Hi, we run inspection docks at substations, solar parks and refineries. Our customers want an aircraft that lives in the dock and flies its round with nobody on site. Please design it: a quadcopter with a stabilised camera head (wide, medium and telephoto cameras, thermal camera, rangefinder), a lidar that spots wires ahead and to both sides, and a parachute. Plan on 20,000 a year. They go out crated to remote sites, so whatever breaks should come off there with hand tools.

It has to hover for 0.9 hours on a charge and carry 450 g of attachments, parachute included. Ready to fly with battery and parachute it may weigh 3.1 kg. Count on 8 g when the canopy opens, and the rotors must have stopped before that. It works outdoors, to IP55. The cameras should look from straight down to 30° above level and 55° to either side, and hold the horizon with the aircraft banked 45°, in any combination.

The dock is fixed. Its bay takes 440 × 530 × 260 mm (length, width, height) without the blades, which the lid may brush as it closes. The aircraft stands on a flat pad that can top it up without contact. A gripper comes in level from behind to change the battery: jaws 38 mm wide and 5 mm deep close from above and below, centred 52.5 mm over the pad, and two side fingers can press inward. Our contract manufacturer does machining, casting, forging, sheet metal, composites, plastics, rubber and electronics assembly, and buys motors, optics, cells and pyrotechnics from specialists.

# The design

**Weight, air and endurance**

1. **Loads.** I budget 2.6 kg for aircraft and battery. A 107 g parachute and its 40 g mount make 2.75 kg, the full 450 g makes 3.05 kg. The canopy then pulls with 3.05 × 9.81 × 8 = 239 N. Each rotor must give 18 N: 72 N in all, 2.4 times the loaded weight.

2. **Large, slow propellers.** At 2.75 kg a rotor carries 6.7 N. A 381 mm disc (0.114 m²) needs at least 6.7^1.5 / √(2 × 1.225 × 0.114) = 33 W of air power, 132 W for four. With losses and electronics I budget 284 W. Twelve 21700 cells hold 12 × 3.57 V × 6.07 Ah = 260 Wh, which lasts 0.92 h. Propellers of 254 mm would add at least 66 W and end the flight after 0.74 h. Six pairs in series keep the hover current at 13 A.

3. **Overlapping discs.** Level rotors with 10 mm between tips need 391 mm from front to rear shaft. The aircraft would then be about 431 mm long and leave 9 mm of the bay. Propellers of 345 mm on short arms would cut endurance to 0.87 h. Instead the shafts stand 355 mm apart, the rear rotors sit 24.5 mm higher and the front ones lean back 7°. The discs overlap by 26 mm in plan and pass about 45 mm apart in height. The lean costs some 3.5° of nose-down attitude in hover.

4. **Direct drive.** Each outrunner has a 34 mm stator and turns a 4 mm shaft in two 684 bearings, 14 mm between centres. Loaded hover takes 0.36 × 7.5 / 18 = 0.15 N m of the rated 0.2. Full thrust has no margin: 0.36 N m at 5,400 rpm is 204 W, and 18 N needs 144 W of air power, so the propeller must reach 71%.

5. **Blades that give way.** Each blade swings 120° either way on a post 11 mm from the shaft, so the lid pushes it aside. Centrifugal force stretches it out again.

**A body that carries arms, pack and canopy**

6. **Plug-in arms.** Arms moulded in one with the hull would need a mould over 470 mm wide, and one knock would scrap the hull. Carbon tubes would shield the antennas. So each arm is two welded halves of PA6-GF30 with 1.5 mm walls and an antenna in a fin. Full thrust turns the arm about its inner heel with some 3.5 N m. The outer M2.5 screw acts some 17 mm from the heel, so it pulls with about 200 N, or 17 MPa under its head. The inner screw runs on into the upper shell and closes the hull.

7. **Battery from behind.** The pack slides on two rails on the main body's deck, and ribs in an inner frame guide it. A hook on each side holds it, and the side fingers squeeze the latches open by 8°. Pockets of 40 × 6 mm in the cap take the jaws. The power blades stand unevenly, so an inverted pack can't connect. The signal pins are shorter and close last.

8. **Parachute outside.** Inside the hull it would have to break out past lidar and antenna. Screwed onto a saddle, it can be replaced after firing. The riser is anchored near the midpoint of the rotors. By levers, the mount's top screw takes about 113 N of the pull and each side screw 63 N. The side screws reach the inner frame. Rotors merely switched off would coast on, so a separate line makes the motor bridges short the windings, without the processor, before the gas generator fires.

**Seeing steadily**

9. **Three direct-drive axes.** All three use one size of motor, with hollow shafts for the cables. The camera head is held on both sides: by the tilt motor, and by an idler whose axle is tightened in line. I estimate the worst pose in wind at 0.021 N m, against 0.02 rated and 0.05 peak.

10. **Overhung roll bearings.** At 8 g about 21 N hangs 52 mm ahead of the front bearing. With centres 8.8 mm apart it carries 21 × 61 / 8.8 = 146 N of its 169 N static rating. At 6.8 mm it would carry 182 N, so the roll motor's base has a longer pilot.

11. **Soft mounting.** The gimbal hangs under the nose on four silicone dampers. Their pairs stand 40.5 mm apart because the head hangs ahead of them. Two posts catch it in a knock.

12. **Lidar on the nose.** It sits on top, ahead of the parachute. Fisheye cameras and radars watch the other directions.

**Heat, rain and wiring**

13. **Air through the hull.** A closed hull would trap the processor's 9 W. A blower draws air through the belly and sends it between 13 fins. Spray comes in too, so boards are varnished, plugs beaded with silicone, and head and pack closed. Most of the camera head's 5.9 W leaves through its cast rear shell.

14. **Boards and cables.** The motor board lies over the battery, close to the arms. The main board lies under it, facing the heat sink. The gimbal has its own 12 V converter, so a stall can't starve the processor. A belly coil feeds a 25.2 V, 0.3 A charger.

**Making 20,000 a year**

- Hull, arms, propellers: injection-moulded PA6-GF30. Draft, even walls and side cores shape them; the arms' root screws and the attachments get brass inserts.
- Belly, liner and duct: moulded PC-ABS; battery housing in its V0 grade.
- Pan arm, yoke, rear head shell: die-cast A380, since they are thin and branched; the arm's and yoke's holes are drilled.
- Motor bases, cups and bells: turned 6061-T6, for the bearing and magnet seats.
- Shafts: turned and ground stainless steel.
- Gimbal plate, optical bench, tray: stamped 5052, flat or with simple bends.
- Cell strips: stamped copper. Heat sink: sawn from an extrusion.
- Seals and dampers: moulded silicone; flat gaskets die-cut.
- Bought: stators and magnets, bearings, cameras, lidar, radars, cells, connectors, blower, gas generator and canopy.

**Assembly and service**

1. Build the motors, lay their wires in the open arms, weld on the covers.
2. Build, wire and test the gimbal on the bench.
3. Screw frame, motor board and bay liner into the main body; pull the gimbal's dampers up through the liner.
4. Lower the arms into their sockets, plug in the phase wires, then fit the sensor tray.
5. Close the upper shell; fit main board, heat sink and blower from below; close the belly.
6. Weld the cell block, slide it into its case, weld the cap.
7. Add parachute, battery and propellers.

Propellers come off with two screws each. For the gimbal, the parachute, its mount, the belly and the upper shell come off first, because the shell's leads plug into the main board under the deck. For an arm the sensor tray follows them; then the arm's plugs are pulled and its outer root screw is undone. Afterwards its motor is run without the propeller, to see that no two phase wires are swapped.

**Check against the brief**

- Hover 0.9 h: missed with the full 450 g, which takes about 284 × (3.05 / 2.75)^1.5 = 332 W and leaves 0.78 h. With the parachute alone it is probably missed too: the 0.92 h drains the pack, and my estimate of the pieces is nearer 2.85 kg, which means 300 W and 0.87 h. Even a seventh pair of cells, in a longer hull, would carry the full 450 g for only 303 Wh / 373 W = 0.81 h, at 3.3 kg; will the buyer accept shorter flights?
- Payload 450 g: to be tested at full thrust; hover torque has room. Parachute and mount leave 303 g, for which the mount has two M2 inserts in a pad on either side. At 8 g these attachments pull with 0.303 × 9.81 × 8 = 24 N. All on one pad and 30 mm out, they load its upper insert, 14 mm above the lower one, with 24 × 30 / 14 = 51 N, or 51 / (π × 3 × 4) = 1.4 MPa round its outside.
- Mass 3.1 kg: not shown yet, at 2.75 kg budgeted or 2.85 kg estimated. The estimate leaves only 0.25 kg, from which the changes below must come, so a complete aircraft has to be weighed.
- Bay: met, about 400 × 475 × 230 mm in 440 × 530 × 260 mm. Lid against blades: to be tested.
- Camera angles: tilt range met (140° down, 113° up), though at 55° of pan a view 30° up passes through a front rotor's disc. Pictures through the turning blades must be tried, and the buyer asked whether the aircraft may turn toward its target instead. Pan ±65° and roll ±52° are met singly; the combination is missed. Beyond 45° of pan the controller allows only about 8° of roll toward the bay's sill, because the dampers give. The gimbal must hang further forward, clear of the sill; how far has to be worked out, with the balance. Pan must also grow from 65° to about 73°, which a level view 55° toward the lower side takes at 45° of bank. In wind the worst pose takes slightly more than the rated torque, so long holds are to be tested, with stators 5 mm high instead of 4, good for 0.02 × 5 / 4 = 0.025 N m. The motors have no room for them and must grow by the same 1 mm, and the yoke with them.
- Lidar: missed in part. Each front motor pod hides about 10°. Each side needs a further wire sensor that looks into the hidden sector; the model has none yet. Keeping the aircraft's course out of both sectors doesn't replace it.
- 8 g: to be tested, above all the roll bearing and the mount's screws.
- Rotors stopped first: missed as long as it isn't known whether they stop, and after what wait. The parachute's line shorts the motors' windings, which brakes the rotors, but ever less as they slow down, so the wind of a fall may keep them turning. How long they take to stop, also in that wind and with a dead pack, has to be measured. If they keep turning, each motor needs a brake that holds it, which isn't drawn. The hinged blades must be shown to survive their swing into the braked hubs, and the bridges' switches and the phase plugs the braking current, which the 11 A limit doesn't hold back.
- Battery change, contactless charging: to be tested with the dock.
- IP55: to be tested; the hull itself lets spray through.
- Hand tools: met for propellers; to be tested for the gimbal and the arms, since the plugs on the way to them are sealed with silicone. Soldered phase wires would need an iron on site; instead each has a plug for 15 A, against the 11 A to which its bridge is limited, and the twelve add 12 × 0.7 = 8 g.
- 20,000 a year: the processes are chosen for it, but capacity isn't shown. Cycle times and the number of tools must be worked out with the manufacturer, above all for 4 × 20,000 = 80,000 arms and as many rotor motors.

The weakest structure is the hull round the gimbal's bay. I estimate 54 MPa at its front corners and 12 mm of rise at a front pod at full thrust. A loaded prototype must confirm both.

**Not yet fit to fly alone**

The model that follows doesn't have the gimbal's move forward, its wider pan, its longer motors or the two further wire sensors yet. Rotors and lidar hold up its release, since a cut canopy line or an unseen wire brings it down; the gimbal and the buyer's answer on flight time hold up the moulds.

design.py (build123d, millimetres) builds the pieces and their assembly, and ends with product, the parts list, where each made piece names the folder of its shop programs. Its other words: bodies: what moves as one, the first standing still; joins: how the copies of a body hold; joints: a tree, each at 0 in the pose drawn; stops: copies that meet at the end of a range; springs: their two ends; cables: drawn only; order: each copy with the way it comes from, and how far; show: about six seconds of the product at work; yearly: how many are made in a year; spec: the ratings, loads, sizes and flows of such a product; drives: what moves each axis; tools: tool points with their payload; balances: it walks, flies, swims or balances. Part 1 of 5:

FILE: design.py
"""Dock-based inspection quadcopter with lidar, three-axis camera gimbal and parachute. x is forward, y to the aircraft's left."""
from functools import cache
from math import cos, hypot, pi, radians, sin, tan

from build123d import *


SIDES = (1, -1)  # left, right
UP, DOWN, AHEAD, ASTERN = (0, 0, 1), (0, 0, -1), (1, 0, 0), (-1, 0, 0)

# ---- Hull
WALL = 1.6
LIP_HEIGHT, LIP_PLAY = 1.4, 0.1  # stepped joint between shells
COVE = 0.5  # radius of a moulding's inside corners, as a share of its wall
SHUT_OFF = 3.5  # lean of the faces on which a mould's halves shut
SEAT_PLAY = 0.2  # across a moulded seat for a bonded unit
LIP_BREAKS = [((97, 112), 48.5), ((-54, -39), 40)]  # x, and from which y outward: the lip stops where the sockets' flare would undercut it
CREASE_Z, HULL_HALF, SIDE_DRAFT = 21, 45, 1.1
PART_Z, PART_TILT = 106.5, 8  # seam between main body and upper shell, at x = 0
# Rings: height at x = 0, tilt, front x, half width of the front, x of the cheek, rear x, rear corner
LOWER_RINGS = [
    (CREASE_Z, 0, 105.5, 39, 100, -77, 7), (50, 3.5, 107.5, 39, 102, -78.3, 7), (78, 6.5, 110, 39, 104, -80.3, 9),
    (87, 7.3, 114, 38, 107, -81.2, 11), (91.5, 7.7, 124, 36, 115, -81.6, 12), (94, 8, 139, 31, 126, -81.8, 12.5),
    (98.5, 8, 151, 26, 134, -82.1, 13), (102.5, 8, 155.2, 24.3, 137.4, -82.3, 13.2), (PART_Z, PART_TILT, 156, 24, 138, -82.5, 13.4),
]
# ... and the half widths at the cheek, the waist and the rear
UPPER_RINGS = [
    (113, 7.7, 155, 23.8, 137.3, -82.2, 16, 46, 46.1, 45.8), (121, 7.2, 153.2, 23.5, 136, -81.6, 20, 44.5, 44.4, 43),
    (127.5, 6.5, 149, 23, 134, -80.8, 22, 42.5, 41.5, 38), (134, 5.7, 137, 21, 126, -79, 20, 38, 36, 30),
    (139, 5.2, 120, 15, 113, -72, 14, 27, 26, 22), (141, 5, 100, 8, 95, -58, 8, 14, 14, 12),
]
DECK_Z = 27  # top of the floor under the battery
DECK_COVE = (1.1, 0.1)  # radius between deck and wall, and how deep it runs out into the wall
TOWER_X, TOWER_TOP, TOWER_D, TOWER_FOOT_D = -57, 166.5, 36, 45
LIDAR_X, LIDAR_Z, LIDAR_D, LIDAR_BODY_D, LIDAR_PCD = 103, 150.4, 47, 33, 41
LIDAR_HEIGHT, LIDAR_DEPTH = 24.5, 18
GASKET, GASKET_STOP, GASKET_STOP_D = 1, 0.8, 3.8  # the lidar is screwed down on three stops, which squeezes its gasket by 20%
# Vent slots: x, y and z of the middle, length, direction, slope
VENTS = [(138, 0, 147.5, 33, 90, 0), *[(113, s * 37.5, 145.3, 33, 0, 4.5) for s in SIDES], *[(68, s * 35, 141.4, 15, s * 112, -32) for s in SIDES]]
VENT_WIDTH = 3.6
BAY_HALF, BAY_FRONT, BAY_SILL = 38, 140.5, 27.5
BAY_CHEEK_X, BAY_CHEEK_HALF = (107, 116), 41  # between these x the bay widens toward the rear, so that the panned yoke passes the cheeks
SCOOP_X, SCOOP_R, SCOOP_SLOPE, SCOOP_LAND = 148, 43.3, 40, 0.5  # a cone hollows the sill where the rolled yoke swings past: its axis, and its radius at the crease
EYE_AT, EYE_ANGLE, EYE_RISE, EYE_D, EYE_BARREL, EYE_DEPTH = (146.6, 34.7, 132.5), 40, 10, 14, 9, 7
EYE_BEZEL = (17.4, 1.3)  # the raised ring round each of the two cameras in the nose
REAR_EYE_AT = (-82.6, 10, 107)
DOWN_EYE_AT = (-63, 9)
BEACON_AT, BEACON_D = (-43, -24, 134.6), 5
PORT_AT = (-10, 45.4, 116)
PORT_SIZE, PORT_DEPTH = (12, 6), 7  # body of a sealed USB-C socket
NOSE_SCREW_AT = (122, 119)
CHANNEL = [(-26, 74), (-26, 48), (-20, 42), (2, 42), (9, 35), (9, 26)]  # groove for an accessory's lead
CHANNEL_WIDTH, CHANNEL_DEPTH = 7, 0.6
HARNESS_HOLE = (73, 0, 36, 12)  # x, y, length, width

# ---- Belly
FLOOR_Z, BELLY_INSET = 4.5, 3
BELLY_SCREWS = [(99, s * 24) for s in SIDES] + [(-64, s * 32) for s in SIDES]
BELLY_BOSS_Z, BELLY_BOSS_D = 15, 7
GRILLE_X, GRILLE_PITCH, BELLY_LAMP_X, BELLY_LAMP_D = 47, (7.6, 4.2), 66, 10
DEPTH_SENSOR_X, DEPTH_WINDOW = -44, (16, 4)
LOW_PORT_AT, LOW_PORT_SCREWS = (10, 15), 22
COIL_X, DOWN_RADAR_X = 12, -28

# ---- Arms: root and pod of the left ones; flare of the hull round the root (below, behind, above, ahead);
# draft: how fast the flare fades under the crease in front, and how far it is lifted behind, so that it leaves the mould;
# spigot: its length at the crease; heel: how much further its underside reaches; screws: depth of the outer and the inner root screw
ARMS = {
    "front": dict(root=(95, 66, 124), pod=(177.5, 216.3, 177), lean=7, spigot=23.5, heel=3, screws=(3, 14.5), flare=(8, 13, 12, 11), draft=(6, 3.5), fin=86),
    "rear": dict(root=(-84.5, 66.5, 115.5), pod=(-177.5, 202, 201.5), lean=0, spigot=26, heel=7, screws=(1, 17), flare=(9, 15, 41, 15), draft=(0, 0), fin=74),
}
ARM_WALL = 1.5
ROOT_SECTION = (12.8, 7, 21)  # half width, height above and depth below the crease
ARM_ROWS = [(0, *ROOT_SECTION), (0.25, 12.2, 6, 19.7), (0.55, 11.8, 5.7, 18.8), (0.84, 11.5, 5.5, 18.3), (0.94, 12.2, 5.6, 18.1), (1, 14.2, 6.2, 17.6), (1.04, 16, 6.4, 16.5)]
ARM_ENTRY = (-17, -9)  # where the crease meets the pod
SEAL_LENGTH, SPIGOT_PLAY = 1.2, 0.1
ROOT_BOSS_DROP, ROOT_SINK, ROOT_INSERT = (10, 4), 4.9, (3.5, 5.7)  # under the crease, outer and inner screw; both run in M2.5 inserts
ROOT_BOSS_D = (6.6, 7)  # upper shell, main body
ROOT_DRAIN_AT = 12
ROOT_CUP_WALL, ROOT_CUP_TOP, CRADLE_FROM_END = 1.3, 1.6, 1.4  # the cups in the spigot that stand over the main body's bosses
ARM_PLUG_AT, ARM_PLUG_THICK, DRAIN_D = 28, 6, 2  # a foam plug so far from the pod stops the rain that falls through the motor
PHASE_LANE, LAMP_LANE = (6.9, -3.4, 1.7), (7.8, -3)  # beside and below the crease; pitch of the three wires
POD_D, POD_DEPTH, POD_SEAM = 40, 26.5, -6
# Antenna fins: height from the crease, offset forward, chord, thickness
FINS = {
    "front": [(-38, -4, 8.6, 4.6), (-37, -4, 12.2, 6.6), (-34, -3.4, 15, 8), (-26, -2.6, 17.2, 9.2), (-8, -1.5, 20, 10.5)],
    "rear": [(-48, -7, 14, 4.6), (-47, -7, 19, 6.6), (-43, -7, 23.5, 8), (-25, -7, 27, 9.5), (4, -7, 29, 10.6), (19, -7.5, 26, 9.3), (31, -8, 22, 7.8), (34, -8, 17.5, 6.4), (35, -8, 13, 4.6)],
}
FIN_SCREW_SPAN, FIN_FOOT_DEPTH = 28, 19.6
ANTENNA_SIZE, ANTENNA_LENGTH = (8, 1), {"front": 24, "rear": 72}
LENS_AT, LENS_SIZE = 13, (11.6, 5.6)
LAMP_BOARD, LAMP_BOARD_X, LAMP_BOARD_Z, LAMP_SCREW_X = (18, 11, 1), 5.5, -16, 0

# ---- Rotor motors, 3410 outrunners; heights from the top of the pod
BASE_D, BASE_Z, BASE_PCD, TUBE_D, TUBE_TOP = 36, (-5, -1), 28, 12, 13
BASE_VENT_D, BASE_VENT_PCD = 6, 24
BEARING_684 = (4, 9, 4)
STATOR_D, STATOR_Z, STATOR_HEIGHT, TEETH, POLES = 34, 3.5, 9.6, 12, 14
BELL_D, RING_Z, RING_WALL, AIR_GAP = 39.4, (0.5, 17.5), 0.9, 0.3
BELL_Z, BELL_VENT_D, BELL_VENT_PCD = (16, 19.5), 6.5, 27
SHAFT_Z, CLIP_GROOVE, CLIP, SHIM = (-7.2, 23), 3.2, 0.6, 0.3
GLUE_GAP, PRESS, SEAT_PRESS, JOURNAL_PLAY = 0.04, 0.02, 0.004, 0.008  # on the diameter; a bearing's seat is K6, and its inner ring slides on a g5 journal
WAVE_WASHER = 0.5  # as fitted between bell and upper bearing; it keeps both outer rings on their shoulders, and thrust goes through the shim and the clip

# ---- Propellers, 15 x 6.4 inch
PROP_D, PROP_PITCH = 381, 163
HINGE_R, POST_D, HUB_WIDTH, HUB_PLATE, HUB_BOSS_D, EYE_THICK, HINGE_PLAY = 11, 6, 13, 1.2, 8, 4, 0.3
BLADE_Z = BELL_Z[1] + HUB_PLATE + (EYE_THICK + HINGE_PLAY) / 2
CAP_Z, CAP_THICK, CAP_DOME = BLADE_Z + (EYE_THICK + HINGE_PLAY) / 2, 1.3, (16, 3.5)
# Blade: distance from the hinge, chord, sweep, thickness, share of the full pitch angle
BLADE_ROWS = [(-20, 11, 0, 3.7, 0), (18, 11, 0, 3.7, 0), (31, 19, -0.5, 3.3, 0.45), (48, 31, -1.5, 2.8, 0.88), (68, 35, -1.5, 2.4, 1), (100, 30, -1, 2, 1),
              (135, 23, -1, 1.6, 1), (160, 17, -2.5, 1.4, 1), (173, 11.5, -5.5, 1.2, 1), (PROP_D / 2 - HINGE_R - 0.5, 5, -9, 1.1, 1)]
AIRFOIL = [(0, 0.3, 0.6), (0.15, 0.45, 1), (0.42, 0.85, 1), (0.68, 1.05, 1), (0.9, 0.9, 1), (1, 0.45, 0.9)]  # place on the chord, thickness of the blade, of its shank
FOLD = (-120, 120)
ROTOR_POSE = (-25, 25, 35, -35)  # front left, front right, rear left, rear right

# ---- Gimbal
HEAD_AT = (158, 0, 56)
PAN_AT, PAN_LEAN = (126, 0, 103), 17
ROLL_X = 98.5
PAN_RANGE, ROLL_RANGE, TILT_RANGE = (-65, 65), (-52, 52), (-113, 140)
G_D, G_HEIGHT, G_PLATE, G_PCD, G_PILOT = 26, 12, 2, 19, 1  # one motor for all three axes
ROLL_PILOT = 3
G_TUBE_D, G_TUBE_TOP, G_BORE, G_LEAD_R, G_LEAD_D = 11, 8.8, 3.2, 8.5, 2.5
G_STATOR_D, G_STATOR_Z, G_STATOR_HEIGHT, G_RING_D, G_RING_Z, G_CUP_Z = 21, 3.9, 4, 24.3, (3.4, 9), (2.3, 9.4)
G_TOOTH, G_AIR_GAP, G_RING_WALL, G_MAGNET_Z = 1.7, 0.2, 0.8, (3.4, 8.4)
BEARING_MR95 = (5, 9, 3)
G_SHAFT_TAIL, G_CLIP_GROOVE, G_CLIP, G_SHIM, G_LINER_BORE, G_LINERS = 2.2, 4, 0.7, 0.2, 2.7, (19, 21, 15.5)
G_HEAD_D, G_HEADS = 8, (3, 3, 1.5)  # a shaft's head keeps the cup on, and lies in a bore of the piece that the cup carries; pan, roll, tilt
# Hard stops lie 1.5 to 3 degrees beyond each range; at every start the controller finds them, and counts the Hall periods from there
STOP_PIN, PAN_STOP_R, PAN_STOP_SLOT, ROLL_STOP_Z = (3, 18), 16.5, (3.6, 131), 21  # pins in the pan arm: one runs in a slot of the plate, the yoke's bar meets the other
STOP_GROOVE = (3, 1.8)  # tilt: the tip of a screw in the yoke runs in a groove of the idler hub
PLATE_THICK, DAMPER_HEIGHT, DAMPER_HOLE, DAMPER_HEAD = 1.6, 10, 5, 1.6
RETAINERS, RETAINER_POST, RETAINER_HOLE, RETAINER_WASHER = [(-6, s * 22) for s in SIDES], 14, 6.5, (2.7, 8, 0.8)  # posts through the hood that only catch the gimbal in a knock
CABLE_HOLE = 4
DAMPERS = [(u, s * 21) for u in (11.5, -29) for s in SIDES]  # the pairs stand far apart, since the head hangs ahead of them
GIMBAL_BOARD, GIMBAL_BOARD_X, GIMBAL_SPACER = (42, 30, 1), -7, 3
GIMBAL_BOARD_SCREWS = [*((-24.5, s * 12.5) for s in SIDES), (10.5, -11.5)]  # the rear pair takes the push on the supply plug
GIMBAL_PLUGS = {"pan": -G_LEAD_R, "roll": -7, "tilt": 6.5, "head": 11}
PAN_ARM_THICK, PAN_ARM_HALF = 3, 14.5
YOKE_IN, YOKE_OUT, YOKE_WEB, YOKE_BAR, YOKE_BAND, YOKE_CORNER, YOKE_FILLET = 40, 44, 2.2, 3.5, 10.5, 15.5, 6
YOKE_REAR = ROLL_X + G_HEIGHT - HEAD_AT[0]
YOKE_CABLE_X, IDLER_GAP = -24, 1.4  # the gap lets the tilt motor's pilot in
AXLE_FLANGE, AXLE_COLLAR_D, AXLE_PCD, AXLE_FLOAT = (14.6, 1.2), 6.2, 11.2, 0.4  # the idler's axle floats in its holes, and is screwed tight in line with the tilt motor
HEAD_WALL, HEAD_LIP = 1.4, (1, 1.2)  # the front shell's lip: thickness and height
HUB_OPENING, HUB_SEAL = G_D + 1, (G_D - 0.6, G_D + 1.4, 3)  # a silicone sleeve is stretched onto each hub, and the shells squeeze it by 29%
BENCH_LAND, BENCH_LAND_Z = (5.8, 14), 14  # two lands lead the cameras' 5.9 W into the metal rear shell, which stands in the rotors' wash
HEAD_FRONT = [(0, 65, 68, 15), (18, 63.8, 66.6, 14.6), (24, 60, 61, 12)]  # x, width, height, corner
HEAD_REAR = [(0, 65, 68, 15), (-9, 64.4, 67.2, 15), (-17, 62.6, 62.5, 15), (-23, 58.5, 53, 14), (-27, 50, 39, 12)]
HEAD_SCREWS, BENCH_SCREWS = [(10, 29.6), (16, -29.6)], [(1, 10), (1, -10)]
BENCH_X, BENCH_THICK, BENCH_HALF, BENCH_HEIGHT = -15, 1.6, YOKE_IN - G_HEIGHT, 52
# Optics: y, z, window width, height, corner, height of its frame, body width, height
OPTICS = {
    "tele": (-14, 11.5, 24, 24, 12, 4.5, 22, 23), "thermal": (-14.5, -15.5, 23, 23, 11.5, 2, 21, 21),
    "rangefinder": (14.5, 19.5, 22.5, 12.5, 2.5, 1.2, 20, 11.5), "medium": (14.5, 2.3, 22.5, 12.5, 4.5, 2, 15, 14.5),
    "wide": (14.5, -15.8, 22.5, 17, 4, 1.5, 20, 18),
}
IR_LAMP_AT, IR_LAMP_D = (-3.5, 25.5), 6
IMAGE_BOARD, IMAGE_BOARD_Y = (22, 13, 2.5), -3.5

# ---- Inside of the body
HOOD_WALL, HOOD_REAR, HOOD_FRONT, HOOD_HALF = 1.3, 83, 143.5, 40.5
NOSE_RADAR_Z = 127.5
HOOD_SCREWS, HOOD_CABLE_HOLE = [(78, s * 32) for s in SIDES], (-26, 10, 22)
FRAME_X, FRAME_HALF, FRAME_TOP, FRAME_WALL, GUIDE_RIBS = (-73, 65.3), 41.8, 79.2, 1.3, (-60, -10, 40)
FRAME_SCREWS, FRAME_REAR_SCREW, REAR_SCREW_X, FRAME_LUG_X, FRAME_LUG_LENGTH = [(68, s * 28) for s in SIDES], (12, 83), -80.9, -78.7, 14
LUG = 1.6
ESC_BOARD, ESC_AT = (104, 60, 1.6), (8, 0, 86)
ESC_SCREWS = [(a * 48, b * 26) for a in SIDES for b in SIDES]
PHASE_PADS, PHASE_PAD_Y, BATTERY_PAD, LAMP_PLUG, LINK_PLUG, GIMBAL_FEED = (38, 27, 16), 26.5, (47.5, 6), (4.5, 26), (47.5, 16), (6.5, 20.6)
PHASE_PLUG = (5, 11)  # diameter and height of a phase wire's angled plug, drawn as one with its socket on the board
STANDOFF, TRAY_THICK, SPACER = 16, 1, (3.5, 3)
# Units on the tray: length, width, height, distance between their two screws, places
TRAY_UNITS = {"inertial": (26, 26, 12, 18, [(0, 0)]), "modem": (22, 24, 3.5, 16, [(29, s * 14) for s in SIDES]), "radar": (12, 30, 4, 24, [(-34, 0)])}
MODULE_FEET = [(x, y + s * span / 2) for *_, span, places in TRAY_UNITS.values() for x, y in places for s in SIDES]
HELIX, COIL, DEPTH_SENSOR = (27, 30), (50, 22, 1.2), (8, 22, 5)
MAIN_BOARD, MAIN_AT = (88, 66, 1.6), (2, 0, 20)  # it hangs with its parts downward
MAIN_SCREWS = [(x, s * 28.5) for x in (-16, 38) for s in SIDES]
# Side-entry sockets on its back, whose mouths lie in its edges: y of those in front; those along the left and the right side, from the front
FRONT_PLUGS = {"Motor board": 14, "Gimbal": 3.1, "Lidar": -5.3, "Nose radar": -13.4, "Battery": -20.5}
SIDE_PLUGS = {1: ("Left front camera", "Left rear camera", "Left top port", "Left modem", "Inertial unit", "Satellite antenna"),
              -1: ("Right front camera", "Right rear camera", "Right top port", "Right modem", "Top radar", "Beacon")}
SIDE_PLUG_X, SIDE_PLUG_PITCH, UNDER_PLUG_X = 31, 8, 27  # the last: those for blower and belly lamp, on its face
CHIP, CHIP_X, THERMAL_PAD = (21, 2.2), 11, 1  # the spacers squeeze the pad by 20%
SINK_LENGTH, SINK_WIDTH, SINK_BASE, SINK_FIN, SINK_FINS, SINK_PITCH = 66, 64, 2, (1.1, 5.5), 13, 4
BLOWER, BLOWER_AT, BLOWER_SCREWS = (36, 9), (71, 0, 11), [(14.5, 14.5), (14.5, -14.5)]
DUCT, DUCT_Z, DUCT_WALL, BLOWER_OUTLET = (53.4, 13.8), 13.2, 1.1, (26, 6.6, 15.3)  # width and height, middle; the outlet's width, height and middle
BAFFLE, COLLAR = (3, 52), (29, 34)  # foam: it shuts the gap between board and heat sink, and the blower's intake from the warm room round it
CONNECTOR, CONNECTOR_TAIL, BLADES = (30, 9), 70, [-10, -6, 4, 8]  # the blades stand unevenly, so a pack that is upside down can't touch them
SIGNAL_PINS = [-3, -1, 1]  # clock, data and pack present; they are shorter than the blades, so the pack is off while these close or part
CONNECTOR_FLANGE, CONNECTOR_GASKET = (34, 12), (46, 24, 3)  # the pack squeezes the foam by 26% on its hooks and by 39% at its stop

# ---- Battery: twelve 21700 cells, two abreast and six in series
PACK_X, PACK_Z, PACK_NOSE, PACK_WALL, PACK_DRAFT = (-80, 61.5), 52.5, (75.8, 45.8), 1.2, 0.55
PACK_CAP_X, CAP_WALL, GUIDE_PLAY = -93, 2.2, 0.2
CELL_D, CELL_LENGTH, CELL_PITCH, CELL_X = 21.2, 70.4, 21.8, 39
STRIP_THICK, STRIP_WIDTH, HOLDER_THICK, HOLDER_BEVEL, PEG_D = 0.2, 12, 1, 0.4, 8.8
CELL_RING = (10.4, 20, 0.25)  # insulates the can's rim round the positive button
BMS_BOARD, BMS_X, BMS_PAD_Y, BMS_SLOT = (68, 40, 1.6), 54.7, 30, (12, 3.2)  # the board stands in a slot of each cell holder
BMS_PADS, BLADE_LEG = [(BMS_PAD_Y, s * CELL_PITCH / 2) for s in (-1, 1)], (1.2, 5)  # plus and minus lead; the receptacle's legs
BMS_TAPS, BMS_KEY = [(-29.5, 17), (29.5, 17.4), (-29.5, -17)], (12, -17.6)  # lands for the flexible tap leads and for the key's tail
KEY, KEY_Z, KEY_SLOT_Z, PACK_VENT, GRIP_POCKET = (30, 14, 0.6), 13, 17.5, (3, 7, -17.3), (6, 40, 1)  # on the cap; heights from the pack's middle
LATCH_PIN, LATCH_Z, LATCH_X, LATCH_Y, LATCH_OPEN = (-84.5, 45), 56, (-92.5, -59), (47.4, 49.6), 8
HOOK_X, HOOK_Y, HOOK_HEIGHT, KNUCKLE, LATCH_PIN_D, LATCH_PIN_LENGTH = (-66, -62), 43.9, 9, 10, 2, 16
OVERTRAVEL, LATCH_BORE = 0.4, LATCH_PIN_D + 0.2  # the pack goes so far past its hooks' seat, so that they drop in; the gasket pushes it back
SPRING_X, SPRING_D, SPRING_WIRE, SPRING_FREE, SPRING_COILS = -90, 3.6, 0.45, 11.5, 6

# ---- Accessory mount and parachute
MOUNT_GAP, MOUNT_WALL, MOUNT_PAD_Y = 0.6, 3, 52
MOUNT_SCREW_AT, MOUNT_TOP_SCREW = (-32.5, 82), (56, 0, 149.5)
MOUNT_INSERTS = [(-28, 79), (-28, 93)]  # x and z of the M2 inserts for attachments, in the pad on either side; their screws may enter by 4 mm
ROOF_RIB_Z = 133  # lower edge of the rib that takes the top screw's pull across the roof
MOUNT_OUTLINE = [(-31, 165), (-31, 128), (-37.5, 112), (-37.5, 75), (-10, 75), (-10, 97), (19, 97), (19, 119), (51, 137), (55, 165)]
MOUNT_WINDOWS = [[(-31, 104), (6, 104), (6, 150), (-24, 150), (-24, 130), (-31, 113)], [(12, 122), (44, 140), (44, 155), (12, 155)]]
CHUTE_AT, CHUTE_LEAN = (29, 0, 154), 6
CHUTE_SIZE, CHUTE_CORNER, CHUTE_HEIGHT, CHUTE_LENGTH, CHUTE_FLOOR = (64, 66), 10, 51.6, 92, 1.5
LID_HEIGHT, LID_WALL = 8.5, 1.2
LID_GAP, LID_TAPE = 0.8, (5, 1.2)  # foam tape, squeezed by a third, seals the lid and holds it with about 60 N until the gas throws it off
RISER_AT, RISER_D, RISER_LUG, RISER_STOP = (-27, 0), 2, (6.4, 8), (5, 4)  # the canopy's riser is anchored beside the rear ear
CHUTE_SCREWS = [(a * 39, b * 18) for a in SIDES for b in SIDES]
CHUTE_EAR, CHUTE_PORT, CHUTE_LEAD, PLUG = 3, (2, 9), (-27.5, -22.5), (23, 10, 8)
GENERATOR, TRIGGER, TRIGGER_Y, CANOPY = (22, 16), (44, 12, 14), -18.5, (56.8, 58.8, 32.4)
PISTON_Z, PISTON_FLOOR, PISTON_WALL, PISTON_HEIGHT, PISTON_PLAY = CHUTE_FLOOR + GENERATOR[1], 1.5, 1.2, 9, 0.3

# ---- Thread-forming screws: pilot, clearance hole, counterbore, boss
SCREW_22 = dict(pilot=1.75, clear=2.4, sink=4.6, boss=5)
SCREW_17 = dict(pilot=1.35, clear=1.9, sink=3.6, boss=4)
M16_CLEAR, M2_CLEAR, M25_CLEAR = 1.8, 2.4, 2.9


# ======== Sketches, bodies and places that many pieces use

def outline(plane, points, corner=0):
    """A polygon on a plane, with rounded corners."""
    face = Face(Wire.make_polygon([(u, v, 0) for u, v in points]))
    if face.normal_at().Z < 0:
        face = Face(Wire.make_polygon([(u, v, 0) for u, v in points[::-1]]))
    return plane.location * (face.fillet_2d(corner, face.vertices()) if corner else face)


def oblong(plane, width, height, corner, at=(0, 0)):
    """A rounded rectangle on a plane; a slot or a circle if the corners take up a side."""
    with BuildSketch() as shape:
        if 2 * corner < min(width, height) - 1e-6:
            RectangleRounded(width, height, corner) if corner else Rectangle(width, height)
        elif abs(width - height) < 1e-6:
            Circle(width / 2)
        else:
            SlotOverall(max(width, height), min(width, height), rotation=90 * (height > width))
    return plane.location * Pos(*at) * shape.face()


def tapered(plane, width, height, corner, length, draft, at=(0, 0)):
    """An oblong that runs along the plane's normal and narrows by its draft."""
    less = abs(length) * tan(radians(draft))
    far = oblong(plane.offset(length), width - 2 * less, height - 2 * less, corner and max(corner - less, 0.3), at)
    near = oblong(plane, width, height, corner, at)
    if corner - less < 0.3 or abs(draft) > 2:
        return Solid.make_loft([near.outer_wire(), far.outer_wire()], True)
    return drawn(near, plane.z_dir * length, draft) if draft > 0 else drawn(far, plane.z_dir * -length, -draft)


def drawn(face, way, draft):
    """A face drawn out along its normal, or against it, with draft."""
    way = Vector(way)
    return Solid.extrude_taper(face if face.normal_at().dot(way) > 0 else -face, way, draft)


def coved(room, way, wall):
    """The room inside a moulded cup, rounded where its walls meet the closed end that lies that way."""
    return room.fillet(COVE * wall, room.faces().filter_by(GeomType.PLANE).sort_by(Axis((0, 0, 0), way))[-1].edges())


def rod(d, start, end, draft=0):
    """A pin from start to end that widens by its draft."""
    way = Vector(end) - Vector(start)
    plane = Plane(start, z_dir=way)
    return Solid.make_cone(d / 2, d / 2 + way.length * tan(radians(draft)), way.length, plane) if draft else Solid.make_cylinder(d / 2, way.length, plane)


def post(d, x, y, tip, foot, draft=0.6):
    """An upright boss or core pin, d across at its tip."""
    return rod(d, (x, y, tip), (x, y, foot), draft)


def brick(x, y, z):
    return Solid.make_box(abs(x[1] - x[0]), abs(y[1] - y[0]), abs(z[1] - z[0]), Plane((min(x), min(y), min(z))))


def across(points, y0, y1, corner=0):
    """A side profile in x and z, drawn across from y0 to y1."""
    return Solid.extrude(outline(Plane.XZ.offset(-y0), points, corner), (0, y1 - y0, 0))


def both(*shapes):
    """Features of the left side together with their mirror images."""
    return [*shapes, *(s.mirror(Plane.XZ) for s in shapes)]


def level(z):
    return Plane.XY.offset(z)


def station(x):
    return Plane.YZ.offset(x)


def flank(y):
    """The plane at y with x and z as its axes; its normal points to -y."""
    return Plane.XZ.offset(-y)


def circle_of(count, pcd, start=0):
    return [(pcd / 2 * cos(radians(start + 360 * k / count)), pcd / 2 * sin(radians(start + 360 * k / count))) for k in range(count)]


def facing(at, way, x_dir=None):
    return (Plane(at, x_dir, way) if x_dir else Plane(at, z_dir=way)).location


def sided(plane, side):
    """A plane of the left side, or its counterpart on the right."""
    flip = lambda v: (v.X, side * v.Y, v.Z)
    return Plane(flip(plane.origin), flip(plane.x_dir), flip(plane.z_dir))


def evenly(rows, count):
    """Rows at even steps, on curves that pass through the given ones without overshooting."""
    steps = [max(abs(v - u) for u, v in zip(a, b)) for a, b in zip(rows, rows[1:])]
    rates = [[(v - u) / h for u, v in zip(a, b)] for a, b, h in zip(rows, rows[1:], steps)]
    slopes = [rates[0], *([2 * p * q / (p + q) if p * q > 0 else 0 for p, q in zip(a, b)] for a, b in zip(rates, rates[1:])), rates[-1]]
    out = []
    for i in range(count):
        s, k = i * sum(steps) / (count - 1), 0
        while k < len(steps) - 1 and s > steps[k]:
            s, k = s - steps[k], k + 1
        t, h = s / steps[k], steps[k]
        out.append([(1 + 2 * t) * (1 - t) ** 2 * a + t * (1 - t) ** 2 * h * p + t * t * (3 - 2 * t) * b + t * t * (t - 1) * h * q
                    for a, b, p, q in zip(rows[k], rows[k + 1], slopes[k], slopes[k + 1])])
    return out


def curve(points):
    """A smooth curve from the first to the last point, guided by those between."""
    spans = len(points) - 3
    return Edge.make_bspline(points, [0] * 3 + list(range(spans + 1)) + [spans] * 3, 3)


def loop(points):
    """A smooth closed curve guided by its points."""
    start = (points[-1] + points[0] * 4 + points[1]) / 6
    return Wire([curve([start, (points[0] * 2 + points[1]) / 3, *points[1:], (points[0] * 2 + points[-1]) / 3, start])])


def arm_plan(which):
    """Planes of a left arm: the top of its pod, and its root with x along the crease."""
    arm = ARMS[which]
    up = Vector(-sin(radians(arm["lean"])), 0, cos(radians(arm["lean"])))
    out = Vector(arm["pod"]) - Vector(arm["root"])
    pod = Plane(arm["pod"], out - up * out.dot(up), up)
    along = pod.from_local_coords((ARM_ENTRY[0], 0, ARM_ENTRY[1])) - Vector(arm["root"])
    return pod, Plane(arm["root"], along, along.cross(pod.y_dir))


POD = {which: arm_plan(which)[0] for which in ARMS}
ROOT = {which: arm_plan(which)[1] for which in ARMS}
ROOT_SCREWS = {which: [ROOT[which].from_local_coords((-depth, 0, 0)) - Vector(0, 0, drop) for depth, drop in zip(ARMS[which]["screws"], ROOT_BOSS_DROP)] for which in ARMS}
OUTER_SCREWS, INNER_SCREWS = ([pair[k] for pair in ROOT_SCREWS.values()] for k in (0, 1))  # one holds the arm to the body; the other goes on into the upper shell
PARTING = Plane((0, 0, PART_Z), (cos(radians(PART_TILT)), 0, sin(radians(PART_TILT))), (-sin(radians(PART_TILT)), 0, cos(radians(PART_TILT))))
ROOF = Plane(Location((0, 0, UPPER_RINGS[-1][0]), (0, -UPPER_RINGS[-1][1], 0)))
PAN = Plane(Location(PAN_AT, (0, -PAN_LEAN, 0)))
CHUTE = Plane(Location(CHUTE_AT, (0, -CHUTE_LEAN, 0)))
EYE = Plane(EYE_AT, x_dir=(sin(radians(EYE_ANGLE)), -cos(radians(EYE_ANGLE)), 0), z_dir=(cos(radians(EYE_ANGLE)), sin(radians(EYE_ANGLE)), tan(radians(EYE_RISE))))
CEILING = G_HEIGHT + PLATE_THICK + DAMPER_HEIGHT  # above PAN


def side_y(z, x=0):
    """Half width of the main body at that place."""
    return HULL_HALF + (z - CREASE_Z) * (1 - x * tan(radians(PART_TILT)) / (PART_Z - CREASE_Z + x * tan(radians(PART_TILT)))) * tan(radians(SIDE_DRAFT))


# ======== Hull: one skin, from which the upper shell and the main body are cut

HULL_RINGS = [(*ring, *[side_y(ring[0])] * 3) for ring in LOWER_RINGS] + UPPER_RINGS
SADDLE_RINGS = [(z, *HULL_RINGS[8][1:7], *[side_y(PART_Z) + (PART_Z - z) / 50] * 3) for z in (60, 85)] + HULL_RINGS[8:]


def half_ring(height, tilt, front, nose, cheek, rear, corner, cheek_y, waist_y, rear_y):
    c = [Vector(front, 0), Vector(front, nose), Vector(cheek, cheek_y), Vector((cheek + rear) / 2, waist_y), Vector(rear, rear_y), Vector(rear, 0)]
    toward = lambda a, b, d: c[a] + (c[b] - c[a]).normalized() * d
    f = (c[2] - c[1]).length / 3
    guides = [c[0], toward(1, 0, 1.2 * f), c[1], toward(1, 2, f), toward(2, 1, f), c[2], toward(2, 3, 1.2 * f), (c[2] + c[3]) / 2, c[3], (c[3] + c[4]) / 2,
              toward(4, 3, corner), c[4], toward(4, 5, corner), c[5]]
    return [Vector(p.X, p.Y, height + p.X * tan(radians(tilt))) for p in guides]


def whole_ring(half):
    return Wire([curve(half), curve([Vector(p.X, -p.Y, p.Z) for p in half[::-1]])])


def plan_ring(z, inset):
    """The hull's outline at its lower edge, drawn in by inset, at height z."""
    _, _, front, nose, cheek, rear, corner, *widths = HULL_RINGS[0]
    return whole_ring(half_ring(z, 0, front - inset, nose - 0.45 * inset, cheek - 0.45 * inset, rear + inset, corner - 0.6 * inset, *(w - inset for w in widths)))


def hull_guides(depth, saddle=False):
    """Guide points of the left half of each ring, depth under the hull's outside."""
    net = [half_ring(*row) for row in (evenly(SADDLE_RINGS, 22) if saddle else evenly(HULL_RINGS, 44))]
    rings = []
    for k, ring in enumerate(net):
        below, above, moved = net[max(k - 1, 0)], net[min(k + 1, len(net) - 1)], []
        for i, p in enumerate(ring):
            way = ring[i + 1] - ring[i - 1] if 0 < i < len(ring) - 1 else Vector(0, -1 if i else 1, 0)
            out = way.cross(above[i] - below[i]).normalized()
            if k == 0:
                out = Vector(out.X, out.Y, -1 + out.X * tan(radians(PART_TILT)) * saddle)
            moved.append(p - (Vector(0, 0, 1) if k == len(net) - 1 else out) * depth)
        moved[0], moved[-1] = Vector(moved[1].X, 0, moved[1].Z), Vector(moved[-2].X, 0, moved[-2].Z)
        rings.append(moved)
    return rings


@cache
def hull(depth=0.0, saddle=False):
    """The fuselage, depth under its outside; as a saddle it falls straight from the shoulder."""
    return Solid.make_loft([whole_ring(ring) for ring in hull_guides(depth, saddle)])


def shield(half, top, bottom, depth=0.0, x=0.0):
    """Guide points of an arm's section: a shallow crown above its crease and a deep U below."""
    half, top, bottom = half - depth, top - depth, bottom - depth
    left = [(0.45 * half, -bottom), (0.82 * half, -0.74 * bottom), (0.925 * half, -0.4 * bottom), (half - 0.3, -2), (half + 0.15, 0), (half - 0.3, 2), (0.8 * half, 0.8 * top), (0.45 * half, top)]
    return [Vector(x, y, z) for y, z in [(0, -bottom), *left, (0, top), *((-y, z) for y, z in left[::-1])]]


@cache
def footprint(which):
    """Where the flare round an arm's root runs out on the hull: points and the hull's normals there."""
    root, (below, one, above, other), (fade, lift), feet = ROOT[which], ARMS[which]["flare"], ARMS[which]["draft"], []
    for p in shield(*ROOT_SECTION):
        way = Vector(0, p.Y / ROOT_SECTION[0], p.Z / ROOT_SECTION[1 if p.Z > 0 else 2]).normalized()
        wide = one if way.Y > 0 else other * abs(way.Y) ** (fade * (p.Z < -3))
        spread = Vector(0, way.Y * wide, way.Z * (above - 7 if way.Z > 0 else below) + lift * max(way.Y, 0))
        start = root.from_local_coords(p + spread + Vector(30, 0, 0))
        foot, normal = min(hull().find_intersection_points(Axis(start, -root.x_dir)), key=lambda hit: (hit[0] - start).length)
        feet.append((foot, normal if normal.dot(root.x_dir) > 0 else -normal))
    return feet


def stub(which, depth):
    """The socket of a left arm: it leaves the arm's section and blends into the hull."""
    root, blends = ROOT[which], []
    for p, (foot, normal) in zip(shield(*ROOT_SECTION, depth), footprint(which)):
        start, foot = root.from_local_coords(p), foot - normal * (1.2 * depth + 0.5)
        knee = start - root.x_dir * max((start - foot).dot(normal) / root.x_dir.dot(normal), 0.35 * (start - foot).dot(root.x_dir))
        blends.append([start * (1 - t) ** 2 + knee * 2 * t * (1 - t) + foot * t * t for t in (k / 6 for k in range(7))])
    shoulder = 7  # the rings start here, clear of the bosses and the rib
    *rings, heart = (loop(ring[shoulder:] + ring[:shoulder]) for ring in (*zip(*blends), [root.from_local_coords(p) for p in shield(6, 4, 8, x=-62)]))
    return Solid(Shell([Face(rings[0]), *Shell.make_loft(rings).faces(), *Shell.make_loft([rings[-1], heart], True).faces(), Face(heart)])).fix()


@cache
def skin(depth=0.0):
    """Hull, arm sockets, antenna tower and lidar seat, depth under their outside."""
    tower = Solid.make_cone(TOWER_FOOT_D / 2 - depth, TOWER_D / 2 - depth, 50 - depth, Plane((TOWER_X, 0, TOWER_TOP - 50)))
    tower = tower.fillet(3.5 - depth, [tower.edges().filter_by(GeomType.CIRCLE).sort_by(Axis.Z)[-1]])
    seat = Solid.make_cone(LIDAR_D / 2 + 7 - depth / 2, LIDAR_D / 2 + 1 - depth / 2, 8, Plane((LIDAR_X, 0, LIDAR_Z - 8 - depth)))
    sockets = both(*(stub(which, depth) for which in ARMS))
    if depth:
        return hull(depth).fuse(*sockets, tower, seat)
    body = hull()
    for boss in (seat, tower):
        joined = body.fuse(boss).solid()
        body = joined.fillet(COVE * WALL, new_edges(body, boss, combined=joined))
    return body.fuse(*sockets)


@cache
def under_seam(lift=0.0):
    """All that lies below the seam of the two shells, which climbs along each arm socket."""
    under = lambda space, plane: space.split(plane, Keep.BOTTOM)
    space = lambda y: brick((-130, 190), (y, 120), (-10, 200))
    front = under(under(space(1), ROOT["front"]), Plane(PARTING.from_local_coords((0, 47.5, 0)), z_dir=PARTING.z_dir - Vector(0, 0.6, 0)))
    return under(space(-120), PARTING).fuse(*both(front.fuse(under(space(1), ROOT["rear"])))).translate((0, 0, lift))


def spigot(which, play):
    """The end of a left arm that lies in its socket."""
    return Solid.make_loft([loop([ROOT[which].from_local_coords(p) for p in shield(*ROOT_SECTION, WALL + play, x)]) for x in (-ARMS[which]["spigot"] - ARMS[which]["heel"] - 1, 0)], True)


def eye_notches():
    """Arches that open to the seam."""
    r, leg = (EYE_BARREL + SEAT_PLAY) / 2, 14
    foot = r + leg * tan(radians(SHUT_OFF))
    with BuildSketch(EYE.offset(2)) as arch:
        with BuildLine():
            ThreePointArc((-r, 0), (0, -r), (r, 0))
            Polyline((r, 0), (foot, leg), (-foot, leg), (-r, 0))
        make_face()
    return both(Solid.extrude(arch.sketch.face(), EYE.z_dir * -8))


def port_seat(plane, at=(0, 0)):
    width, height = (size + SEAT_PLAY for size in PORT_SIZE)
    return oblong(plane, width, height, height / 2, at)


def port_holes():
    x, y, z = PORT_AT
    return both(Solid.extrude(port_seat(flank(y - 8), (x, z)), (0, 90, 0)))


def rear_eye_holes():
    x, y, z = REAR_EYE_AT
    return both(rod(EYE_BARREL + SEAT_PLAY, (x + 7, y, z), (x - 60, y, z)))


def make_upper_shell():
    mx, my, mz = MOUNT_TOP_SCREW
    roots = [(p.X, s * p.Y, p.Z) for p in INNER_SCREWS for s in SIDES]
    inside = skin((WALL + LIP_PLAY) / 2)
    with BuildPart() as shell:
        add(skin())
        add(under_seam(), mode=Mode.SUBTRACT)
        add(skin(WALL), mode=Mode.SUBTRACT)
        add(skin((WALL - LIP_PLAY) / 2) & under_seam(LIP_HEIGHT + 0.2), mode=Mode.SUBTRACT)
        add([post(ROOT_BOSS_D[0], x, y, z + ROOT_CUP_TOP, z + 25) & inside for x, y, z in roots])
        add(tapered(level(ROOF_RIB_Z), 1, 2 * HULL_HALF, 0, 16, -0.6, (mx, 0)) & inside)
        add([post(GASKET_STOP_D, LIDAR_X + x, y, LIDAR_Z + GASKET_STOP, LIDAR_Z - 0.2) for x, y in circle_of(3, LIDAR_PCD)])
        add([post(SCREW_22["boss"], mx, my, mz - 10, mz - 4.6), post(6, mx, my, mz, mz - 4.2, 3).split(ROOF.offset(MOUNT_GAP), Keep.BOTTOM)])
        add([post(ROOT_INSERT[0], x, y, z, z + ROOT_CUP_TOP + ROOT_INSERT[1] + 1, 0) for x, y, z in roots], mode=Mode.SUBTRACT)
        add(post(SCREW_22["pilot"], mx, my, mz - 9, mz, 0), mode=Mode.SUBTRACT)
        with BuildSketch(level(LIDAR_Z + 1)):
            with Locations((LIDAR_X, 0)):
                Circle(LIDAR_BODY_D / 2 + 0.2)
                with PolarLocations(LIDAR_PCD / 2, 3):
                    Circle(M2_CLEAR / 2)
        extrude(amount=-5, mode=Mode.SUBTRACT)
        add([tapered(Plane(Location((x, y, LIDAR_Z), (0, 0, angle))), length, VENT_WIDTH, VENT_WIDTH / 2, -20, 1) for x, y, _, length, angle, _ in VENTS], mode=Mode.SUBTRACT)
        add(post(BEACON_D + SEAT_PLAY, *BEACON_AT[:2], BEACON_AT[2] - 9, BEACON_AT[2] + 3, 0), mode=Mode.SUBTRACT)
        add([*eye_notches(), *port_holes(), *rear_eye_holes()], mode=Mode.SUBTRACT)
    return shell.part


def bay():
    """The opening under the nose in which the gimbal swings."""
    def plan(z, less):
        left = [(BAY_FRONT - less, BAY_HALF - 6), (122, BAY_HALF), (BAY_CHEEK_X[1], BAY_HALF), (BAY_CHEEK_X[0], BAY_CHEEK_HALF), (95, BAY_CHEEK_HALF)]
        return outline(level(z), [(x, s * (y - less)) for s in SIDES for x, y in left[::s]], 5)
    return Solid.make_loft([plan(BAY_SILL, 1).outer_wire(), plan(122, 0).outer_wire()], True)


def sill_scoop(depth=0.0):
    """The hollow in the bay's sill, depth under its face."""
    low, high = CREASE_Z - 2, BAY_SILL + 1
    radius = lambda z: SCOOP_R + (z - CREASE_Z - SCOOP_LAND) / tan(radians(SCOOP_SLOPE)) + depth / sin(radians(SCOOP_SLOPE))
    cone = Solid.make_cone(radius(low), radius(high), high - low, Plane((SCOOP_X, 0, low)))
    return cone.fuse(post(2 * SCOOP_R, SCOOP_X, 0, low, DECK_Z, 1))


def pack_size(x):
    """Width and height of the battery's case at x."""
    more = 2 * (PACK_X[1] - x) * tan(radians(PACK_DRAFT))
    return PACK_NOSE[0] + more, PACK_NOSE[1] + more


def rear_openings():
    width, height = pack_size(PACK_X[0])
    y, z = FRAME_REAR_SCREW
    mouth = tapered(station(-72), width + 0.6, height + 0.6, 3, -70, -1.5, (0, PACK_Z))
    return [mouth, *both(rod(SCREW_22["clear"], (-78, y, z), (-142, y, z)).fuse(rod(SCREW_22["sink"], (REAR_SCREW_X, y, z), (-142, y, z))))]

def side_openings():
    """Latch window, holes for the mount's and the hood's screws, and the lead channel of the left side."""
    window = brick((HOOK_X[0] - 0.05, HOOK_X[1] + 2 * OVERTRAVEL), (42, 130), (LATCH_Z - HOOK_HEIGHT / 2 - 0.4, LATCH_Z + HOOK_HEIGHT / 2 + 0.4))
    (mx, mz), (nx, nz) = MOUNT_SCREW_AT, NOSE_SCREW_AT
    nose = rod(SCREW_17["clear"], (nx, 42, nz), (nx, 130, nz)).fuse(rod(SCREW_17["sink"], (nx, side_y(nz, nx) - 0.6, nz), (nx, 130, nz)))
    with BuildSketch(Plane((0, HULL_HALF - CHANNEL_DEPTH - CREASE_Z * tan(radians(SIDE_DRAFT)), 0), (1, 0, 0), (0, -1, tan(radians(SIDE_DRAFT))))) as channel:
        with BuildLine():
            FilletPolyline(*CHANNEL, radius=6)
            offset(amount=CHANNEL_WIDTH / 2)
        make_face()
    return [window, rod(SCREW_22["clear"], (mx, 42, mz), (mx, 130, mz)), nose, Solid.extrude(channel.sketch.face(), (0, 85, 0))]


def root_counterbores(more=0.0):
    return both(*(post(ROOT_SINK + more, p.X, p.Y, p.Z - WALL + more / 2, p.Z - 32) for p in OUTER_SCREWS + INNER_SCREWS))


def skirt():
    """The room under the deck, with the rebate that takes the belly's lip."""
    rebate = Solid.make_loft([plan_ring(z, (WALL - LIP_PLAY) / 2) for z in (CREASE_Z - 1, CREASE_Z + LIP_HEIGHT + 0.2)], True)
    return rebate.fuse(coved(Solid.make_loft([plan_ring(CREASE_Z, WALL), plan_ring(DECK_Z - WALL, WALL + 0.1)], True), UP, WALL))


def body_room():
    """The room over the deck, rounded where the deck meets the wall."""
    radius, run_out = DECK_COVE
    low, high = hull_guides(WALL - run_out)[1:3]
    rings = [whole_ring([a + (b - a) * ((z - a.Z) / (b.Z - a.Z)) for a, b in zip(low, high)]) for z in (DECK_Z, DECK_Z + 2 * WALL)]
    pan = Solid.make_loft(rings, True)
    return skin(WALL) & pan.fillet(radius, pan.faces().sort_by(Axis.Z)[0].edges()).fuse(brick((-130, 190), (-120, 120), (DECK_Z + WALL, 200)))


def deck_bosses():
    """x, y and lower end of each boss that hangs under the deck; the frame's and the hood's are entered from above."""
    from_below = [(x, y, BELLY_BOSS_Z) for x, y in BELLY_SCREWS] + [(MAIN_AT[0] + x, y, MAIN_AT[2]) for x, y in MAIN_SCREWS]
    from_below += [(BLOWER_AT[0] + x, y, BLOWER_AT[2] + BLOWER[1]) for x, y in BLOWER_SCREWS]
    return from_below, [(x, y, DECK_Z - 8.2) for x, y in FRAME_SCREWS + HOOD_SCREWS]


def make_main_body():
    from_below, from_above = deck_bosses()
    inside = skin((WALL + LIP_PLAY) / 2)
    cradles = []
    for which, arm in ARMS.items():
        heel = ROOT[which].from_local_coords((CRADLE_FROM_END - arm["spigot"] - arm["heel"], 0, WALL - ROOT_SECTION[2]))
        rib = tapered(Plane(heel + Vector(0, 0, 3.5), ROOT[which].x_dir.cross(Vector(0, 0, 1)), (0, 0, -1)), 16, 1.1, 0, 20, -0.6)
        cradles += both((rib - spigot(which, 0.05)) & inside, *(post(ROOT_BOSS_D[1], p.X, p.Y, p.Z, p.Z - 32) & inside for p in ROOT_SCREWS[which]))
    rail_top = lambda x: PACK_Z - pack_size(x)[1] / 2 - GUIDE_PLAY
    lip = (inside & under_seam(LIP_HEIGHT)).cut(*both(*(brick(x, (y, 90), (90, 140)) for x, y in LIP_BREAKS)))
    with BuildPart() as body:
        add(skin())
        add(body_room(), mode=Mode.SUBTRACT)
        add(under_seam().fuse(lip), mode=Mode.INTERSECT)
        add(skirt() - sill_scoop(WALL), mode=Mode.SUBTRACT)
        add(cradles)
        add(both(tapered(level(FRAME_REAR_SCREW[1] + 3.5), 1.9, 6, 0, -9, -0.6, (FRAME_LUG_X - 1.05, FRAME_REAR_SCREW[0]))))
        add(both(across([(-70, DECK_Z - 0.5), (58, DECK_Z - 0.5), (58, rail_top(58)), (-64, rail_top(-64)), (-70, DECK_Z + 0.2)], 21.4, 22.6)))
        add([post(SCREW_22["boss"], x, y, z, DECK_Z - 1) for x, y, z in from_below + from_above])
        add([post(SCREW_22["pilot"], x, y, z - 1, min(z + 8, DECK_Z - 0.9), 0) for x, y, z in from_below], mode=Mode.SUBTRACT)
        add([post(SCREW_22["pilot"], x, y, z + 1, DECK_Z + 1, 0) for x, y, z in from_above], mode=Mode.SUBTRACT)
        add(both(*(post(M25_CLEAR - 0.2, p.X, p.Y, p.Z - 3, p.Z + 1, 0) for p in OUTER_SCREWS + INNER_SCREWS)), mode=Mode.SUBTRACT)
        add(root_counterbores(), mode=Mode.SUBTRACT)
        with BuildSketch(level(DECK_Z + 1)):
            with Locations(HARNESS_HOLE[:2]):
                SlotOverall(*HARNESS_HOLE[2:], rotation=90)
        extrude(amount=-4, mode=Mode.SUBTRACT)
        add([bay(), *rear_openings(), *both(*side_openings())], mode=Mode.SUBTRACT)
        add(sill_scoop(), mode=Mode.SUBTRACT)
        add(both(rod(EYE_BARREL + SEAT_PLAY, EYE.offset(1).origin, EYE.offset(-8).origin)), mode=Mode.SUBTRACT)
    return body.part


def belly_body(depth):
    """The belly with its four feet, depth under its outside."""
    top = CREASE_Z + 3
    tub = Solid.make_loft([plan_ring(depth, depth + BELLY_INSET * (1 - depth / CREASE_Z)), plan_ring(CREASE_Z, depth)], True)
    z, d = FLOOR_Z + depth, depth
    waist = across([(-36 - d / 3, -1 + d), (60 + d / 3, -1 + d), (50 + d / 3, z), (-27 - d / 3, z)], -60, 60)
    tunnel = lambda x0, x1, low, high: Solid.extrude(outline(station(x0), [(-low - d * 0.6, d - 1), (low + d * 0.6, d - 1), (high + d * 0.6, z), (-high - d * 0.6, z)]), (x1 - x0, 0, 0))
    chin = Solid.make_loft([outline(level(h), [(x, -y), (115, -y - 2), (115, y + 2), (x, y)]).outer_wire()
                            for h, x, y in ((d - 1, 86.5 - d / 3, 33.5 + d), (z - 0.5, 87 - d / 3, 31 + d), (10 + 0.8 * d, 101.5 - 0.7 * d, 30.5 + d), (top, 105.6 - d, 29.5 + d))], True)
    scallop = Solid.make_loft([outline(level(h), [(x0, y), (x1, y), (x1, 60), (x0, 60)]).outer_wire()
                               for h, x0, x1, y in ((z - 0.5, -27.5 - d / 3, 50.5 + d / 3, 35.5 - d / 2), (10 + d, -18 - d / 2, 39 + d / 2, 44 - d / 2))], True)
    return tub.cut(waist, tunnel(20, 120, 34, 31.5), tunnel(-90, 0, 27, 18), chin, *both(scallop))


def belly_room():
    """The belly's inside, rounded where the floor meets the outer wall and in the front feet."""
    room = belly_body(WALL).solid()
    walls = room.faces().filter_by(GeomType.PLANE, reverse=True).sort_by(SortBy.AREA)[-2:]
    floor = [edge for wall in walls for edge in wall.edges() if edge.bounding_box().max.Z < BELLY_BOSS_Z and edge.center().X < BELLY_SCREWS[0][0]]
    feet = [edge for edge in room.edges().filter_by(Axis.X).group_by(Axis.Z)[0] if edge.center().X > 0]
    return room.fillet(COVE * WALL, floor + feet)


def low_port():
    """The belly's left wall at the lower payload port; its normal points outward."""
    x, z = LOW_PORT_AT
    return Plane((x, HULL_HALF - BELLY_INSET * (1 - z / CREASE_Z) + 0.6, z), (-1, 0, 0), (0, 1, 0))


def belly_openings():
    """Those that side cores form: the left port with its screw holes, and the air outlets at the rear."""
    port = low_port()
    socket = Solid.extrude(port_seat(port.offset(-4)), (0, 60, 0))
    pilots = [rod(SCREW_17["pilot"], port.from_local_coords((s * LOW_PORT_SCREWS / 2, 0, -4.6)), port.from_local_coords((s * LOW_PORT_SCREWS / 2, 0, 56))) for s in SIDES]
    outlets = [Solid.extrude(oblong(station(-72), 2.4, 8, 1.2, (k * 5, 14)), (-60, 0, 0)) for k in range(-5, 6)]
    return [socket, *pilots], outlets


def make_belly():
    port, (sides, outlets) = low_port(), belly_openings()
    slots = [(GRILLE_X + i * GRILLE_PITCH[0], (j + i % 2 / 2) * GRILLE_PITCH[1]) for i in range(5) for j in range(-7, 8 - i % 2)]
    slots = [(x, y) for x, y in slots if hypot(x - BELLY_LAMP_X, y) > BELLY_LAMP_D / 2 + 4.5 and abs(y) < 29]
    with BuildPart() as belly:
        add(belly_body(0))
        fillet(belly.edges().filter_by(Axis.X).filter_by_position(Axis.Z, FLOOR_Z - 0.1, FLOOR_Z + 0.1).group_by(Axis.X)[-1], COVE * WALL)
        add(both(tapered(port, LOW_PORT_SCREWS + 7, 8.4, 2.5, -1.6, -3)))
        add(Solid.make_loft([plan_ring(z, (WALL + LIP_PLAY) / 2) for z in (CREASE_Z, CREASE_Z + LIP_HEIGHT)], True) & brick((-90, 96), (-60, 60), (0, 30)))
        add([belly_room(), Solid.make_loft([plan_ring(CREASE_Z, WALL), plan_ring(CREASE_Z + 2, WALL)], True) & brick((-90, 97), (-60, 60), (0, 30))], mode=Mode.SUBTRACT)
        inside = belly_body(WALL / 2)
        add([post(BELLY_BOSS_D, x, y, BELLY_BOSS_Z, 0) & inside for x, y in BELLY_SCREWS])
        add(both(*(tapered(level(LOW_PORT_AT[1] + 2.5), 3.6, 8, 0.8, -14, -0.6, (LOW_PORT_AT[0] + s * LOW_PORT_SCREWS / 2, port.origin.Y - 1.8)) & inside for s in SIDES)))
        add([post(SCREW_22["sink"], x, y, BELLY_BOSS_Z - WALL, -1) for x, y in BELLY_SCREWS], mode=Mode.SUBTRACT)
        with BuildSketch(level(BELLY_BOSS_Z + 1)):
            with Locations(*BELLY_SCREWS):
                Circle(SCREW_22["clear"] / 2)
            with Locations(*slots):
                SlotOverall(5.8, 2.2)
            with Locations(*[(88, s * y) for y in (19, 23, 27) for s in SIDES]):
                SlotOverall(9, 2.2)
            with Locations((BELLY_LAMP_X, 0)):
                Circle((BELLY_LAMP_D + SEAT_PLAY) / 2)
            with Locations((DEPTH_SENSOR_X, 0)):
                SlotOverall(DEPTH_WINDOW[0] + SEAT_PLAY, DEPTH_WINDOW[1] + SEAT_PLAY, rotation=90)
            with Locations(*[(DOWN_EYE_AT[0], s * DOWN_EYE_AT[1]) for s in SIDES]):
                Circle((EYE_BARREL + SEAT_PLAY) / 2)
        extrude(amount=-BELLY_BOSS_Z, mode=Mode.SUBTRACT)
        add([*both(*sides), *outlets], mode=Mode.SUBTRACT)
    return belly.part


def make_port_cover():
    with BuildPart() as cover:
        with BuildSketch():
            RectangleRounded(LOW_PORT_SCREWS + 6, 7.6, 2.5)
            with GridLocations(LOW_PORT_SCREWS, 1, 2, 1):
                Circle(SCREW_17["clear"] / 2, mode=Mode.SUBTRACT)
        extrude(amount=1)
        add(tapered(level(1), 14, 6, 2, 0.6, 30))
    return cover.part


def make_port_bung():
    """Closes a USB-C socket that is not in use; its tongue is squeezed by 16%."""
    with BuildPart() as bung:
        extrude(oblong(level(0), PORT_SIZE[0] + 3, PORT_SIZE[1] + 2, 3), 1.2)
        extrude(oblong(level(0), 8.9, 3.1, 1.55), -3)
    return bung.part


def make_eye_bezel():
    (d, height), bore = EYE_BEZEL, EYE_D + GLUE_GAP
    with BuildPart() as bezel:
        revolve(turned([(bore / 2, 0), (d / 2, 0), (d / 2 - 0.05, height - 0.4), (d / 2 - 0.45, height), (bore / 2, height)]))
    return bezel.part


def make_lidar_gasket():
    with BuildPart() as gasket:
        with BuildSketch():
            Circle(LIDAR_PCD / 2 + 3)
            Circle(LIDAR_BODY_D / 2 + 0.2, mode=Mode.SUBTRACT)
            with PolarLocations(LIDAR_PCD / 2, 3):
                Circle((GASKET_STOP_D + SEAT_PLAY) / 2, mode=Mode.SUBTRACT)
        extrude(amount=GASKET)
    return gasket.part


# ======== Arms, built about the top of the pod with x outward; each is two mouldings welded along its crease

def arm_root(which):
    pod, root = POD[which], ROOT[which]
    origin = pod.to_local_coords(root.origin)
    along = pod.to_local_coords(root.origin + root.x_dir) - origin
    return Plane(origin, along, along.cross(Vector(0, 1, 0)))


def crease_z(which, x):
    root = arm_root(which)
    return root.origin.Z + (x - root.origin.X) * root.x_dir.Z / root.x_dir.X


def fin_plane(which):
    """On the crease at the antenna fin, with x in the direction of flight."""
    x, ahead = -ARMS[which]["fin"], POD[which].to_local_coords(POD[which].origin + Vector(1, 0, 0))
    return Plane((x, 0, crease_z(which, x)), (ahead.X, ahead.Y, 0), (0, 0, 1))


def pod_body(depth):
    r, low = POD_D / 2 - depth, depth - POD_DEPTH
    with BuildPart() as pod:
        with BuildSketch(Plane.XZ):
            with BuildLine():
                Polyline((6, low), (0, low), (0, 0), (r - 0.3, 0))
                add(curve([Vector(*p) for p in ((r - 0.3, 0), (r - 0.05, POD_SEAM + 4), (r + 0.03, POD_SEAM), (r - 0.05, POD_SEAM - 4), (r - 1, low + 8.5 - depth / 2), (r - 5 + depth / 2, low), (6, low))]))
            make_face()
        revolve()
    return pod.part.solid()


@cache
def arm_skin(which, depth=0.0):
    """Spigot, tube, fin and pod of a left arm, depth under their outside."""
    root, fin, length = arm_root(which), fin_plane(which), arm_length(which)
    ring = lambda x, section, less: loop([root.from_local_coords(p) for p in shield(*section, less, x)])
    start, neck = SEAL_LENGTH + 2 * depth, WALL + SPIGOT_PLAY + depth
    rings = [ring(x, section, depth) for x, *section in evenly([(start + share * (length - start), *section) for share, *section in ARM_ROWS], 26)]
    slant = ARMS[which]["heel"] / (ROOT_SECTION[2] - WALL)
    end = loop([root.from_local_coords(p + Vector(slant * p.Z, 0, 0)) for p in shield(*ROOT_SECTION, neck, -ARMS[which]["spigot"])])
    tail = [end, ring(depth, ROOT_SECTION, neck), rings[0]]
    tube = Solid(Shell([Face(tail[0]), *Shell.make_loft(tail, True).faces(), *Shell.make_loft(rings).faces(), Face(rings[-1])])).fix()
    rows = FINS[which]
    shrunk = [(z + depth * (1 if z < -30 else -1 if z > 30 else 0), ahead, chord - 2 * depth, thick - 1.8 * depth) for z, ahead, chord, thick in rows]
    lens = [(0.5, 0), (0.5, 0.26), (0.25, 0.5), (0, 0.52), (-0.25, 0.47), (-0.5, 0.22), (-0.5, 0), (-0.5, -0.22), (-0.25, -0.47), (0, -0.52), (0.25, -0.5), (0.5, -0.26)]
    blade = Solid.make_loft([loop([fin.from_local_coords((ahead + u * chord, v * thick, z)) for u, v in lens]) for z, ahead, chord, thick in evenly(shrunk, 24)])
    return tube.split(level(-0.4 - depth), Keep.BOTTOM).fuse(blade, pod_body(depth))
